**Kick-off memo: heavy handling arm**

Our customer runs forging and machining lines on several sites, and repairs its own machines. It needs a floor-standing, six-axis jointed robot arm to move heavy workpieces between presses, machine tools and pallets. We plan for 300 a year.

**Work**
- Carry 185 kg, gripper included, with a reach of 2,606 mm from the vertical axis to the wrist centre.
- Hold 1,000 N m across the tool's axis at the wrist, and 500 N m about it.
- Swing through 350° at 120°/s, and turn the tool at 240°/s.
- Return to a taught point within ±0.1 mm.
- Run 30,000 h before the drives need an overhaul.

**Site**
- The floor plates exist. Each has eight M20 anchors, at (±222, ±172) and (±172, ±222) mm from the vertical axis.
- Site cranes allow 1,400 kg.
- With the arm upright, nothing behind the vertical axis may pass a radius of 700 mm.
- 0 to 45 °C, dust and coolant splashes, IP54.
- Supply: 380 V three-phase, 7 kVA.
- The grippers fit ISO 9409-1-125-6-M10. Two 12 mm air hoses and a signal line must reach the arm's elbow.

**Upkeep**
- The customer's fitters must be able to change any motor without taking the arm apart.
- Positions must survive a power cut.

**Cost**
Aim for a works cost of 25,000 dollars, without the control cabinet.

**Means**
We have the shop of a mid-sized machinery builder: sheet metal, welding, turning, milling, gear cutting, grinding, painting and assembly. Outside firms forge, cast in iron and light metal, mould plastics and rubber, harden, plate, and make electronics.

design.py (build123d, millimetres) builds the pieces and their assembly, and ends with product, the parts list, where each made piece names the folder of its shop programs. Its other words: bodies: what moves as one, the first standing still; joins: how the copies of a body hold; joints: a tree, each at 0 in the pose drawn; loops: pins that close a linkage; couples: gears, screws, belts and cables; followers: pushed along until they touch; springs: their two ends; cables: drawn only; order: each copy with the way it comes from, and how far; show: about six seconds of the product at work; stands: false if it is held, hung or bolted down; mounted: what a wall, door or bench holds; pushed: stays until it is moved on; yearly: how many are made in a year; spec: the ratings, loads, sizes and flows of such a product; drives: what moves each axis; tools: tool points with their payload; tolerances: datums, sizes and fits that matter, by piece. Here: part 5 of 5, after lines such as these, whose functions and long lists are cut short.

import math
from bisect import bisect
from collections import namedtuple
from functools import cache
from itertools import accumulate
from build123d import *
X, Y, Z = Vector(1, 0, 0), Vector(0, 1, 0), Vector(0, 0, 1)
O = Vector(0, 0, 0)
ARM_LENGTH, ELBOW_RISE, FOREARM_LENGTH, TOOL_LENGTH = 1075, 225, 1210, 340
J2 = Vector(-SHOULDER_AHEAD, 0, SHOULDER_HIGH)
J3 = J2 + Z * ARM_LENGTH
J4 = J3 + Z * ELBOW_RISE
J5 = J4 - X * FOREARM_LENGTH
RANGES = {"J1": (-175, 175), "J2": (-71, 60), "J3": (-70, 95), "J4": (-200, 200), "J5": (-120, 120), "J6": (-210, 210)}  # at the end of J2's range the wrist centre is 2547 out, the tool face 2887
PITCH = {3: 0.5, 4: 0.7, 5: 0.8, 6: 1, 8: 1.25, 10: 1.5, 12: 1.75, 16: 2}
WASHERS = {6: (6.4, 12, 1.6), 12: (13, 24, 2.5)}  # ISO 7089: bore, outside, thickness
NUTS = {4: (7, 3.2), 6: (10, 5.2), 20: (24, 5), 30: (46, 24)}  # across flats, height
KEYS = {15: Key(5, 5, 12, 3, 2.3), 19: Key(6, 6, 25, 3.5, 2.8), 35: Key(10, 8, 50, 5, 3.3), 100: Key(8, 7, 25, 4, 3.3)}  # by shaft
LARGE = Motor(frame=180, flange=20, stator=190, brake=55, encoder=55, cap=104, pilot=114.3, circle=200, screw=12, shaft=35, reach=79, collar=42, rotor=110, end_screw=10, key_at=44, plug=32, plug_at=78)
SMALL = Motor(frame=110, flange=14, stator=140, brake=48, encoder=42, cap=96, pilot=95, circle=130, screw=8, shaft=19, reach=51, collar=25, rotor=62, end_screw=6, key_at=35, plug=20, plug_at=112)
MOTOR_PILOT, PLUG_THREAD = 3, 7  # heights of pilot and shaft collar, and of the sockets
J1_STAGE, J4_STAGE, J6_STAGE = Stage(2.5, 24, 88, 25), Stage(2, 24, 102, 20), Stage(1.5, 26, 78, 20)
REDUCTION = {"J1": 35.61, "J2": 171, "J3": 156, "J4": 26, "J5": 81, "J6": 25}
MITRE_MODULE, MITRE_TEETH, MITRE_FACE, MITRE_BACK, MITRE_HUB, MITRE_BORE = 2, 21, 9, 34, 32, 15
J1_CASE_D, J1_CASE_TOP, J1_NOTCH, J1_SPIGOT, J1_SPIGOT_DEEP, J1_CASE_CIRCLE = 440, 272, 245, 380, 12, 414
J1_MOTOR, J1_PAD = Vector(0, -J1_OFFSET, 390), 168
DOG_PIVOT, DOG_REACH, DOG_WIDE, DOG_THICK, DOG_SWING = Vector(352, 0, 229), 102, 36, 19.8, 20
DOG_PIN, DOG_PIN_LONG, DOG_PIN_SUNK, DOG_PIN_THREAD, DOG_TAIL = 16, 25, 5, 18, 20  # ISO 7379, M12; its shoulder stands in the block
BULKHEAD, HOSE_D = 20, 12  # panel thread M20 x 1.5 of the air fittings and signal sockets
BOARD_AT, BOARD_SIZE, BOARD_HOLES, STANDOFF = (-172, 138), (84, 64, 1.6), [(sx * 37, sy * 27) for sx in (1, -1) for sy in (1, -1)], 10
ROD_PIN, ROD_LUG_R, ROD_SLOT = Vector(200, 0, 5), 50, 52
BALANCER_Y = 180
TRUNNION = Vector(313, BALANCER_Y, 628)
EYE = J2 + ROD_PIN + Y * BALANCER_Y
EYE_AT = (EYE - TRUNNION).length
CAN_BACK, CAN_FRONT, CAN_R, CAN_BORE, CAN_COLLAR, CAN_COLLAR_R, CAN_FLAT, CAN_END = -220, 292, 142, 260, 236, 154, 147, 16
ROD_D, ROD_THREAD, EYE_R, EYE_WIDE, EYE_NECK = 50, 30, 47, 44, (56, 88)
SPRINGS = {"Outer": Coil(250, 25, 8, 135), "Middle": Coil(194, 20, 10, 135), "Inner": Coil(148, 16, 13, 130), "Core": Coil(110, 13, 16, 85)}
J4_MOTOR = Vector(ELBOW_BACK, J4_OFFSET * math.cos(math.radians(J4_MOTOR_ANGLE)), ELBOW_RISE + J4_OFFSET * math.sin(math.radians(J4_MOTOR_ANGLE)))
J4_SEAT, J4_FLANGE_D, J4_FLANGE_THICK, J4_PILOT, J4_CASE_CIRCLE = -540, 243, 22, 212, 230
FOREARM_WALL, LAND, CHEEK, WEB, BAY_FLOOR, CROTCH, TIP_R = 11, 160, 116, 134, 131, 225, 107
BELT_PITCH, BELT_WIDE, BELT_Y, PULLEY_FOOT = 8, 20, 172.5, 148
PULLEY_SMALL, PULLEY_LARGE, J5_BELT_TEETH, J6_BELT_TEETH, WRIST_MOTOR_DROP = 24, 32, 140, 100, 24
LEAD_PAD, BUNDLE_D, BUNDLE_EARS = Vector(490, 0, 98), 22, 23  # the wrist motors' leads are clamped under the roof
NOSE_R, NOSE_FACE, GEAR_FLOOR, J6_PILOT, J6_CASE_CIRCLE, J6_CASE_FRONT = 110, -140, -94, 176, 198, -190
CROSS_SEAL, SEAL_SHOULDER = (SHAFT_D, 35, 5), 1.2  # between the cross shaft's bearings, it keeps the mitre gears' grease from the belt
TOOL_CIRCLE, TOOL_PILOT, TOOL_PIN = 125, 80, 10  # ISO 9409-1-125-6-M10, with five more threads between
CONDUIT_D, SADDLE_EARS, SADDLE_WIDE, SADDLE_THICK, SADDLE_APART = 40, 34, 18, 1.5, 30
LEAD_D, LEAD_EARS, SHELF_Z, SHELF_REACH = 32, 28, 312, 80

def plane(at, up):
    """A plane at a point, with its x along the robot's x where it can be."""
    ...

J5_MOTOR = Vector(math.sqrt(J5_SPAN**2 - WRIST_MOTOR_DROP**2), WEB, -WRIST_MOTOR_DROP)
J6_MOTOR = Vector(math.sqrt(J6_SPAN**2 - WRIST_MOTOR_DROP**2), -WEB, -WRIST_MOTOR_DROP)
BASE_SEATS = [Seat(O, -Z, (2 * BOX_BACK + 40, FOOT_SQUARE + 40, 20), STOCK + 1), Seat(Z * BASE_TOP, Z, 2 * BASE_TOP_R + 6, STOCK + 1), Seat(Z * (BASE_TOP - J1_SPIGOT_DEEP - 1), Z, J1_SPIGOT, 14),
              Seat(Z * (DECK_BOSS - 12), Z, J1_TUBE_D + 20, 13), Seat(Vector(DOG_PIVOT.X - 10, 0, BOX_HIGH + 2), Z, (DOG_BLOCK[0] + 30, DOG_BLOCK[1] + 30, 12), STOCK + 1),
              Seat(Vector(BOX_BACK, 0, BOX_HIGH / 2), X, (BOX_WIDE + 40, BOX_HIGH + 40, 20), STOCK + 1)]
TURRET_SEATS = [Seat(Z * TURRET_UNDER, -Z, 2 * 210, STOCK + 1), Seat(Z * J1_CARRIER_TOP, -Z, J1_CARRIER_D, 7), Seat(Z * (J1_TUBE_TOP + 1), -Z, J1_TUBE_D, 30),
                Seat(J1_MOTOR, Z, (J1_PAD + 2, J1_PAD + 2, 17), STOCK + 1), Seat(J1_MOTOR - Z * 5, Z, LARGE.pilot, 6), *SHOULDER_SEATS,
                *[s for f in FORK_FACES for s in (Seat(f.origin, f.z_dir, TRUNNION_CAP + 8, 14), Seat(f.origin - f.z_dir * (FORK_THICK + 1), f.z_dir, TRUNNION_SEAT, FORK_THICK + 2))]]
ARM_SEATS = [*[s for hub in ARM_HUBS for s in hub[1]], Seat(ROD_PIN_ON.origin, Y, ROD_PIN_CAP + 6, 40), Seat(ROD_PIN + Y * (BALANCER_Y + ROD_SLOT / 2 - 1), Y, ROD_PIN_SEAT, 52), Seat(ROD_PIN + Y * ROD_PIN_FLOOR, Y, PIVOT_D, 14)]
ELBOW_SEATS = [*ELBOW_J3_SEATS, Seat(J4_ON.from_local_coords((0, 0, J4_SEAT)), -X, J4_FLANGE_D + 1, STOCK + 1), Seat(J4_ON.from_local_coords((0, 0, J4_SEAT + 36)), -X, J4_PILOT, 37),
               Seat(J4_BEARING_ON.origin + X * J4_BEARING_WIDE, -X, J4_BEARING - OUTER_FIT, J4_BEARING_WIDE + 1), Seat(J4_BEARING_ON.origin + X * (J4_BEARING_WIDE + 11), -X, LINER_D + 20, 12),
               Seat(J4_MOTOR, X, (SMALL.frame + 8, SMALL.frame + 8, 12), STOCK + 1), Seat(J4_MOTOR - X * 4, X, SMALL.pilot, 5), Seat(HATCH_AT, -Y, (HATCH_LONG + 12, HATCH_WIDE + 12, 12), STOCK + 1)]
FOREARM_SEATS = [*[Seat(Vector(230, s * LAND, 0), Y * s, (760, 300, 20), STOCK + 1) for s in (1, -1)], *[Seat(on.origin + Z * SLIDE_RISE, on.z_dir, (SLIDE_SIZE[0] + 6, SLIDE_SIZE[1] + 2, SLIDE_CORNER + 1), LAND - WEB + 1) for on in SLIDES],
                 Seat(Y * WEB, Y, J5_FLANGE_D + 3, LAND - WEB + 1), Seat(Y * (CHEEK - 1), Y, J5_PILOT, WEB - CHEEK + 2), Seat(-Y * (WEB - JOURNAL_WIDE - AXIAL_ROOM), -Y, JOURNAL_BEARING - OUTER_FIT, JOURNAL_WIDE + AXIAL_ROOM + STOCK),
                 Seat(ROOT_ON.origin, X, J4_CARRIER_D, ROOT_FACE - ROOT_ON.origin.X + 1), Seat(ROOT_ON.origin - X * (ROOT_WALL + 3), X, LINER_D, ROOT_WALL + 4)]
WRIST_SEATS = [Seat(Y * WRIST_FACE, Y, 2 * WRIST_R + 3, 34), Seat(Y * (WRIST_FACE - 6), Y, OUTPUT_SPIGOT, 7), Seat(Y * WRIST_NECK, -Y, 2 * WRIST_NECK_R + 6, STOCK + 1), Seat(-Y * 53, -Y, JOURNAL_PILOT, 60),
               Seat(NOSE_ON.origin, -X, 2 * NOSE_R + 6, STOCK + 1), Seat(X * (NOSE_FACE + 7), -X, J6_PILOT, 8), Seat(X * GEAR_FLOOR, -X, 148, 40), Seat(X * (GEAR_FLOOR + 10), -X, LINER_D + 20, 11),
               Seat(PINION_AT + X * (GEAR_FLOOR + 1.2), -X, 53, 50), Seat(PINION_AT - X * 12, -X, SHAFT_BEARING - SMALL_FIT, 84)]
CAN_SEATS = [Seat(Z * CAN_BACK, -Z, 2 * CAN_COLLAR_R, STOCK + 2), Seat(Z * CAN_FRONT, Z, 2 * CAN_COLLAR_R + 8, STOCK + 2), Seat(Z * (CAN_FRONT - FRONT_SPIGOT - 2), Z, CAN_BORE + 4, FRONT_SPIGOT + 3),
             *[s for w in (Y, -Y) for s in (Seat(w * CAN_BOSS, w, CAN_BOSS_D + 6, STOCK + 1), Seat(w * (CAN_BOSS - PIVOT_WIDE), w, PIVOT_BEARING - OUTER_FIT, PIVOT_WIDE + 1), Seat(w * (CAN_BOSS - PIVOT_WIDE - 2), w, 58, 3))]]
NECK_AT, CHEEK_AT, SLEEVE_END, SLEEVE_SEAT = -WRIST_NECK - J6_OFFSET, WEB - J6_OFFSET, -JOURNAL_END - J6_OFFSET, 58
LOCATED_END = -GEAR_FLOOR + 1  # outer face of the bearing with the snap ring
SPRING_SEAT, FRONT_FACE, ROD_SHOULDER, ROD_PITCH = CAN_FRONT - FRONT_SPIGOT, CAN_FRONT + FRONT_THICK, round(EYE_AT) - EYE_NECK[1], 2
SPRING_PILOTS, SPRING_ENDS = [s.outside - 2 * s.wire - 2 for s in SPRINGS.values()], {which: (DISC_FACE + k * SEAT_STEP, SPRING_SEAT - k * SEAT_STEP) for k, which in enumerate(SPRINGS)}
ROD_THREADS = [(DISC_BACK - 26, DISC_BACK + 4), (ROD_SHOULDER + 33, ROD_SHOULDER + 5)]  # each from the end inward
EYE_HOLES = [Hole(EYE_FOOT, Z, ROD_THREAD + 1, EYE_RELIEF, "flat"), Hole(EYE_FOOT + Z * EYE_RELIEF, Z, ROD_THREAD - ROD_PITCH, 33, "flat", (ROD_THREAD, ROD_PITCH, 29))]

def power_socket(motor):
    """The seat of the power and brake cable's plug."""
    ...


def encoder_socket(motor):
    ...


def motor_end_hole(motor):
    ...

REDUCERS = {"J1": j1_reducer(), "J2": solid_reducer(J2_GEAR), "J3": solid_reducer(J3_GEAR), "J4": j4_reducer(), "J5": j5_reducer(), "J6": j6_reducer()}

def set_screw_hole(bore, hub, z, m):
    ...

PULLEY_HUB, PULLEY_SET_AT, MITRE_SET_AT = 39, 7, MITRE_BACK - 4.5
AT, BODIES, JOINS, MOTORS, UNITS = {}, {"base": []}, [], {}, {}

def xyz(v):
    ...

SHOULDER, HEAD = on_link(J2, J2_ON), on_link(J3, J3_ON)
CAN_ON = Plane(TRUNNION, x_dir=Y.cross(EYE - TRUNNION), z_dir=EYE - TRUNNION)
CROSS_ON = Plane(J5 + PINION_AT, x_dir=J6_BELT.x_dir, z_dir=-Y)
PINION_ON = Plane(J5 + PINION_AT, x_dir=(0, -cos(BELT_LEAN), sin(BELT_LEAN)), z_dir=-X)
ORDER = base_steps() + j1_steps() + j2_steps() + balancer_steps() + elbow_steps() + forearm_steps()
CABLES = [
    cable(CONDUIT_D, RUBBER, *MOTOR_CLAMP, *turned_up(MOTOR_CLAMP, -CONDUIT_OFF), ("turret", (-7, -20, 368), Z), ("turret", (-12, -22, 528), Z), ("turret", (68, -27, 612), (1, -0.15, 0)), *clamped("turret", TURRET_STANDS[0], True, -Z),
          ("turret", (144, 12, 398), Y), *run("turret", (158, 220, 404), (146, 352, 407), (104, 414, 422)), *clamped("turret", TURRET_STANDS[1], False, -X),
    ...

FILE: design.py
# ================================================================ the product
BLUE, BLACK, DARK, BRIGHT, GROUND = "#2f74dc paint", "#28282a paint", "blackened steel", "zinc steel", "ground steel"
IRON, DUCTILE, ALLOY, MILD, C45, CASE, TOUGH = "cast iron", "ductile iron", "aluminium A356", "mild steel S235", "steel C45", "case-hardening steel 16MnCr5", "alloy steel 42CrMo4"
MADE = {"Base": (IRON, BLACK), "Turret": (DUCTILE, BLUE), "Lower arm": (DUCTILE, BLUE), "Elbow housing": (DUCTILE, BLUE), "Elbow hatch": (ALLOY, BLUE), "Forearm": (ALLOY, BLUE), "Side cover": (ALLOY, BLUE),
        "Wrist body": (DUCTILE, BLUE), "Balancer housing": (IRON, BLUE), "J1 pinion": (CASE, GROUND), "J1 centre gear": (CASE, GROUND), "J1 cable tube": (MILD, DARK), "Large end washer": (C45, DARK),
        "Small end washer": (C45, DARK), "Motor plate": (C45, DARK), "J4 pinion": (CASE, GROUND), "J4 wheel": (CASE, GROUND), "J4 drive tube": (C45, DARK), "J4 liner": (MILD, DARK), "J5 output plate": (C45, "nickel"),
        "Motor slide": (MILD, BRIGHT), "Journal sleeve": (C45, DARK), "J6 cross shaft": (TOUGH, DARK), "J6 pinion shaft": (CASE, GROUND), "Bearing spacer": (C45, DARK), "J6 gear": (CASE, GROUND), "J6 liner": (MILD, DARK),
        "Tool adapter": (C45, DARK), "Balancer front plate": (C45, BLUE), "Rod bush": ("phosphor bronze", "phosphor bronze"), "Balancer rod": (TOUGH, "chrome"), "Spring disc": (C45, DARK), "Rod eye": (C45, DARK),
        **{f"{which} spring": ("spring steel", BLACK) for which in SPRINGS}, "Balancer lid": (MILD, BLUE), "Trunnion pin": (TOUGH, DARK), "Rod pin": (TOUGH, DARK), "Stop block": (C45, DARK),
        "Dog block": (C45, DARK), "Stop dog": (C45, DARK), "Connector plate": ("stainless steel 304", "stainless steel 304"), "Belly cover": (MILD, BLACK), "Cover gasket": ("rubber NBR", "black rubber"), "Hatch gasket": ("rubber NBR", "black rubber"), "Connector gasket": ("rubber NBR", "black rubber"),
        "Manifold plate": (MILD, BLUE), "Conduit stand": (MILD, BLACK), "Elbow bracket": (MILD, BLACK), "Shelf bracket": (MILD, BLACK), "Battery board": ("FR4", "green plastic")}


def thread(male, d, pitch, start, end):
    return {"male": male, "d": d, "pitch": pitch, "from": xyz(start), "to": xyz(end)}


def threads(holes):
    return [thread(False, *h.thread[:2], h.at, h.at + h.way * h.thread[2]) for h in holes if h.thread]


def bought(name, material, finish, grams, tapped_as=(), **more):
    return {"bought": name, "material": material, "finish": finish, "grams": grams, **({"threads": list(tapped_as)} if tapped_as else {}), **more}


def motor_pieces(name, size, sold_as, grams):
    power, encoder = power_socket(size), encoder_socket(size)
    return {f"{name} stator": bought(sold_as, "aluminium, iron and copper", BLACK, grams[0], [thread(True, size.plug - 8, 1, power, power + Y * PLUG_THREAD)]),
            f"{name} rotor": bought(sold_as, "steel and magnets", GROUND, grams[1], threads(motor_end_hole(size))), f"{name} brake": bought(sold_as, "steel and copper", BLACK, grams[2]),
            f"{name} encoder": bought(sold_as, "aluminium", BLACK, grams[3], [thread(True, SMALL.plug - 8, 1, encoder, encoder + Y * PLUG_THREAD)])}


def reducer_pieces(joint, sold_as, grams):
    unit, name = REDUCERS[joint], f"{sold_as}, {REDUCTION[joint]}:1, with main bearings and seals"
    return {f"{joint} reducer case": bought(name, "alloy steel", BLACK if joint == "J1" else DARK, grams[0]), f"{joint} reducer carrier": bought(name, "alloy steel", DARK, grams[1], threads(unit.carrier_holes)),
            f"{joint} reducer input": bought(name, "alloy steel", GROUND, grams[2], threads(unit.input_holes))}


def bearing_pieces(name, sold_as, grams):
    return {f"{name} {which} ring": bought(sold_as, "bearing steel", GROUND, round(grams * share)) for which, share in (("inner", 0.35), ("outer", 0.65))}


def plug_piece(name, d, grams):
    return bought(name, "zinc", BLACK, grams, [thread(False, d - 8, 1, O, Z * (PLUG_THREAD + 1))])


STANDARDS = {"Cap": "ISO4762", "Button": "ISO7380", "Countersunk": "ISO10642", "Set": "ISO4026"}
PIECES = {
    **{name: {"folder": name.lower().replace(" ", "_"), "material": material, "finish": finish} for name, (material, finish) in MADE.items()},
    **{name: {"bought": f"{STANDARDS[name.split()[0]]} {name.split()[2].rstrip(',')}", "finish": BRIGHT if int(name.split("M")[1].split("x")[0]) <= 8 else DARK} for name in AT if " screw M" in name},
    **motor_pieces("Large motor", LARGE, "AC servo motor 180 frame, 380 V, 5.5 kW, 35 N m, 3000 rpm at most, IP67, with shaft seal, 24 V brake 50 N m and absolute encoder", (16500, 8500, 5000, 700)),
    **motor_pieces("Small motor", SMALL, "AC servo motor 110 frame, 380 V, 2.5 kW, 12 N m, 3000 rpm at most, IP67, with shaft seal, 24 V brake 18 N m and absolute encoder", (5200, 2300, 1800, 400)),
    **reducer_pieces("J1", "hollow cycloidal reducer size 320C", (25000, 51000, 4500)), **reducer_pieces("J2", "cycloidal reducer size 500N", (19000, 36000, 1400)),
    **reducer_pieces("J3", "cycloidal reducer size 380N", (16000, 27000, 1400)), **reducer_pieces("J4", "hollow cycloidal reducer size 120C", (6700, 9500, 3200)),
    **reducer_pieces("J5", "cycloidal gearhead reducer size 125N, greased for life", (2900, 6500, 400)), **reducer_pieces("J6", "hollow cycloidal reducer size 60C", (7000, 6000, 1500)),
    **bearing_pieces("Bearing 6204", "BEARING 6204", 106), **bearing_pieces("Bearing 6204NR", "ball bearing 6204-2Z-NR with snap ring, 20 x 47 x 14", 110),
    **bearing_pieces("Bearing 6818", "thin section ball bearing 6818-2RS, 90 x 115 x 13, 19 kN", 280), **bearing_pieces("Slim bearing", "four-point contact ball bearing 100 x 116 x 8, 9.4 kN", 120),
    "Needle bearing inner ring": bought("inner ring IR 45 x 52 x 22, for a needle roller bearing", "bearing steel", GROUND, 94),
    "Needle bearing outer ring": bought("needle roller bearing RNA4909-RS, 52 x 68 x 22, 73 kN static", "bearing steel", GROUND, 176),
    **{f"Shaft seal {d}": bought(f"rotary shaft seal {d} x {outside} x {wide}, type A, nbr", "rubber", "black rubber", grams) for d, outside, wide, grams in ((*CROSS_SEAL, 7), (50, 72, 8, 37), (80, 100, 10, 62), (100, 120, 12, 90))},
    **{f"Key {k.wide}x{k.high}": bought(f"parallel key DIN6885 A {k.wide} x {k.high} x {k.long}, steel C45", C45, "bright steel", round(k.wide * k.high * k.long * 0.0075)) for k in KEYS.values()},
    **{f"Pulley {n}": bought(f"timing pulley round-tooth 8 mm, {n} teeth, 20 wide, bore 19 with keyway", "steel", DARK, grams, threads(set_screw_hole(SMALL.shaft, PULLEY_HUB, PULLEY_SET_AT, 6))) for n, grams in ((PULLEY_SMALL, 540), (PULLEY_LARGE, 960))},
    **{f"{joint} belt": bought(f"timing belt round-tooth 8 mm, 20 wide, endless, {n * BELT_PITCH} long, {n} teeth", "rubber", "black rubber", round(0.77 * n), flexible=True) for joint, n in (("J5", J5_BELT_TEETH), ("J6", J6_BELT_TEETH))},
    "Mitre gear": bought("mitre bevel gear module 2, 21 teeth, case-hardened, bore 15 with keyway", "steel", GROUND, 100, threads(set_screw_hole(MITRE_BORE, MITRE_HUB, MITRE_SET_AT, 4))),
    "Large motor plug": plug_piece("angled power plug, size 1.5, 8 poles, 630 V, 50 A", LARGE.plug, 160), "Small motor plug": plug_piece("angled power plug, size 1, 8 poles, 630 V, 28 A", SMALL.plug, 50),
    "Encoder plug": plug_piece("angled encoder plug, 12 poles, shielded", SMALL.plug, 45),
    "Power socket": bought("heavy-duty connector socket size 24B, 46 poles and earth, 16 A, 500 V, bulkhead housing with lever", "aluminium", "#8e9092 paint", 380),
    "Encoder socket": bought("heavy-duty connector socket size 16B, 72 poles, bulkhead housing with lever", "aluminium", "#8e9092 paint", 310),
    "Signal socket": bought("circular panel socket M23, 19 poles, panel thread M20x1.5", "brass", "nickel", 70, [thread(True, BULKHEAD, 1.5, O, -Z * 20)]),
    "Air bulkhead": bought("push-in bulkhead fitting, 12 mm tube, M20x1.5, 10 bar", "brass", "nickel", 60, [thread(True, BULKHEAD, 1.5, O, -Z * 20)]),
    "Nut M20": bought("panel nut M20x1.5", "brass", "nickel", 8, [thread(False, BULKHEAD, 1.5, O, Z * NUTS[20][1])]),
    **{f"Nut M{m}": {"bought": f"ISO4032 M{m}"} for m in (4, 6)}, **{f"Washer M{m}": {"bought": f"ISO7089 M{m}"} for m in WASHERS}, **{name: {"bought": f"ORING {name.split()[1]}"} for name in AT if name.startswith("O-ring")},
    "Thrust washer": bought("plain thrust washer 52 x 78 x 2, bronze with PTFE", "phosphor bronze", "phosphor bronze", 42),
    **{name: bought("crimp ring terminal M6, yellow, 4-6 mm2", *made_of) for name, made_of in (("Earth terminal", ("copper, tinned", "tin", 1.87)), ("Earth terminal sleeve", ("pvc", "#e0c020 plastic", 0.19)))},
    "Nut M30": bought("hexagon lock nut M30x2, ISO 8673, class 10", "steel", BRIGHT, 220, [thread(False, ROD_THREAD, ROD_PITCH, O, Z * NUTS[30][1])]),
    "Shoulder screw": bought("shoulder screw 16 x 25, M12, ISO 7379, 12.9", "steel", DARK, 88, [thread(True, 12, PITCH[12], -Z * DOG_PIN_LONG, -Z * (DOG_PIN_LONG + DOG_PIN_THREAD))]),
    "Grease plug": bought("taper screw plug DIN906 M10x1, steel, hexagon socket 5", MILD, BRIGHT, 3.9, [{**thread(True, 10, 1, O, -Z * 8), "taper": "1:16"}]),
    "Grease nipple": bought("cone-headed grease nipple M6", "steel", BRIGHT, 3, [thread(True, 6, 1, O, -Z * 5.5)]),
    "Standoff": bought("brass board spacer M3 x 10 with stud", "brass", "brass", 2, [thread(True, 3, 0.5, O, -Z * 6), thread(False, 3, 0.5, Z * STANDOFF, Z * (STANDOFF - 6))]),
    "Buffer": bought("rubber buffer 25 x 10, one stud M6", "rubber", "black rubber", 14, [thread(True, 6, 1, O, -Z * 9)]), "Blanking plug": bought("rubber blanking plug for a hole of 25", "rubber", "black rubber", 20),

    **{f"Saddle {d}": bought(f"two-lug pipe saddle {d} mm, DIN 1597", "steel", BRIGHT, round(0.8 * d)) for d in (CONDUIT_D, LEAD_D, BUNDLE_D)},
    "Battery pack": bought("lithium thionyl chloride battery pack 3.6 V, 17 Ah, 2 x ER26500, with fuse, lead and JST VH plug", "plastic", "#3a3a3c plastic", 140)}
PIECES["Balancer rod"]["threads"] = [thread(True, ROD_THREAD, ROD_PITCH, Z * a, Z * b) for a, b in ROD_THREADS]
PIECES["Rod eye"]["threads"] = threads(EYE_HOLES)


def hinge(name, on, moves, at, axis, **more):
    return {"name": name, "type": "hinge", "on": on, "moves": moves, "at": xyz(at), "axis": xyz(axis), **({"range": list(RANGES[name])} if name in RANGES else {}), **more}


def spindle(body, on, at, axis):
    return hinge(body, on, body, at, axis)


def unit_couple(joint, follows, sign=-1):
    case, carrier, input_gear = UNITS[joint]
    return {"follows": follows, "drive": joint, "ratio": sign * REDUCTION[joint], "between": [input_gear, case if joint == "J2" else carrier], "unit": True}


def gear_couple(follows, drive, stage, between):
    return {"follows": follows, "drive": drive, "ratio": -stage.wheel / stage.pinion, "between": between}


def drive(joint, rated, peak, speed, **more):
    return {"joint": joint, "by": MOTORS[joint].unit[:2], "rated": rated, "peak": peak, "speed": speed, "brake": True, **more}


def bored(face, *fits):
    """A casting's drawing: it seats on the floor of the first recess, and is located by the first of its fits."""
    rim = lambda seat, inward, up: xyz(plane(seat.at, seat.up).from_local_coords((seat.size / 2 - inward, 0, up)))
    return {"general": "ISO 2768-mK", "datums": [rim(face, 5, 0), rim(fits[0], 0, 3)], "features": [{"at": rim(seat, 0, 3), "size": "H8", "position": 0.15, "ra": 1.6} for seat in fits]}


TOLERANCES = {name: bored(*(seats[k] for k in picked)) for name, seats, picked in (
    ("Base", BASE_SEATS, (1, 2, 3)), ("Turret", TURRET_SEATS, (1, 1, 2, 4, 5, 6, 8, 10)), ("Lower arm", ARM_SEATS, (0, 1, 3, 5, 6)), ("Elbow housing", ELBOW_SEATS, (0, 0, 1, 3, 4, 5, 7)),
    ("Forearm", FOREARM_SEATS, (7, 7, 5, 6, 8)), ("Wrist body", WRIST_SEATS, (0, 1, 5, 7)), ("Balancer housing", CAN_SEATS, (1, 2, 4, 7)))}
STROKE = max((J2 + ROD_PIN.rotate(Axis.Y, a) + Y * BALANCER_Y - TRUNNION).length for a in RANGES["J2"]) - EYE_AT
PAYLOAD = 185

product = {
    "name": "Six-axis material handling robot arm",
    "yearly": 300,
    "pieces": PIECES,
    "bodies": BODIES,
    "joins": JOINS,
    "joints": [hinge("J1", "base", "turret", O, Z), hinge("J2", "turret", "lower arm", SHOULDER.origin, Y), hinge("J3", "lower arm", "elbow", HEAD.origin, Y), hinge("J4", "elbow", "forearm", J4 + X * J4_SEAT, X),
               hinge("J5", "forearm", "wrist", J5, Y), hinge("J6", "wrist", "tool", J5 + X * J6_CASE_FRONT, X),
               spindle("J1 input", "turret", Z * J1_CASE_TOP, Z), spindle("J1 rotor", "turret", J1_MOTOR, Z), spindle("J2 rotor", "turret", MOTORS["J2"].on.origin, Y), spindle("J3 rotor", "elbow", MOTORS["J3"].on.origin, Y),
               spindle("J4 input", "elbow", J4 + X * J4_SEAT, X), spindle("J4 rotor", "elbow", J3 + J4_MOTOR, X), spindle("J5 input", "forearm", J5 + Y * WEB, Y), spindle("J5 rotor", "forearm", J5 + J5_MOTOR, Y),
               spindle("J6 input", "wrist", J5 + X * NOSE_FACE, X), spindle("J6 pinion", "wrist", PINION_ON.offset(LOCATED_END).origin, X), spindle("J6 cross shaft", "wrist", CROSS_ON.offset(CHEEK_AT).origin, Y),
               spindle("J6 rotor", "forearm", J5 + J6_MOTOR, Y), hinge("trunnion", "turret", "balancer", TRUNNION, Y),
               {"name": "rod", "type": "slide", "on": "balancer", "moves": "balancer rod", "at": xyz(CAN_ON.offset(CAN_FRONT).origin), "axis": xyz(CAN_ON.z_dir), "range": [-2, math.ceil(STROKE)]},
               hinge("dog", "base", "dog", DOG_PIVOT, Z, range=[-DOG_SWING, DOG_SWING])],
    "loops": [{"between": ["balancer rod", "lower arm"], "at": xyz(EYE), "axis": xyz(Y)}],
    "couples": [unit_couple("J1", "J1 input"), gear_couple("J1 rotor", "J1 input", J1_STAGE, ["J1 pinion-1", "J1 centre gear-1"]), unit_couple("J2", "J2 rotor", 1), unit_couple("J3", "J3 rotor"),
                unit_couple("J4", "J4 input"), gear_couple("J4 rotor", "J4 input", J4_STAGE, ["J4 pinion-1", "J4 wheel-1"]),
                unit_couple("J5", "J5 input"), {"follows": "J5 rotor", "drive": "J5 input", "between": ["Pulley 24-2", "Pulley 32-1"], "belt": "J5 belt-1"},
                unit_couple("J6", "J6 input"), gear_couple("J6 pinion", "J6 input", J6_STAGE, ["J6 pinion shaft-1", "J6 gear-1"]),
                {"follows": "J6 cross shaft", "drive": "J6 pinion", "ratio": -1, "between": ["Mitre gear-1", "Mitre gear-2"]},
                {"follows": "J6 rotor", "drive": "J6 cross shaft", "between": ["Pulley 24-3", "Pulley 24-1"], "belt": "J6 belt-1"}],
    "followers": [{"joint": "dog", "between": ["Stop dog-1", "Turret-1"], "pushed": True}],
    "springs": [{"copy": f"{which} spring-1", "from": ["balancer rod", xyz(CAN_ON.offset(foot).origin)], "to": ["balancer", xyz(CAN_ON.offset(top).origin)]} for which, (foot, top) in SPRING_ENDS.items()],
    # rated: no more than the motor's lasting torque through the gearing, at 85 to 90%; peak: no more than the reducer allows in speeding up.
    # Weight and payload ask up to 10.8 kN m of J2; the balancer leaves at most 4.9 to the drive, and 5.3 with the laden forearm thrown over to the back.
    # J3's reducer is sold for 3.7 kN m over 6000 hours of running; it holds the 4.5 of full stretch, and sees 2 as a mean in work.
    "drives": [drive("J1", 3100, 7800, 120), drive("J2", 4900, 12250, 100), drive("J3", 4600, 9300, 115), drive("J4", 1160, 2900, 150), drive("J5", 1160, 2300, 150), drive("J6", 550, 1350, 240, **{"with": "J5"})],
    "tools": [{"on": "Tool adapter-1", "at": xyz(J5 - X * TOOL_LENGTH), "payload_kg": PAYLOAD}],
    "cables": CABLES,
    "order": ORDER,
    "show": [{"move": {"J1": -45, "J2": -38, "J3": 8, "J5": -60}, "seconds": 1.4}, {"move": {"J2": -12, "J3": 10, "J5": -88, "J6": 90}, "seconds": 0.9},
             {"move": {"J1": 70, "J2": 14, "J3": 24, "J4": 90, "J5": 45, "J6": -130}, "seconds": 1.7}, {"move": {"J2": -44, "J3": 34, "J4": 0, "J5": -80}, "seconds": 1.1},
             {"move": {joint: 0 for joint in RANGES}, "seconds": 1.3}],
    "stands": False,
    "mounted": ["Base-1"],
    "tolerances": TOLERANCES,
    "spec": {"grams": 1270000, "volts": 380, "watts": 7000, "ip": 54, "celsius": [0, 45], "mates": [["Tool adapter-1", f"PCD {TOOL_CIRCLE}"]]},
}
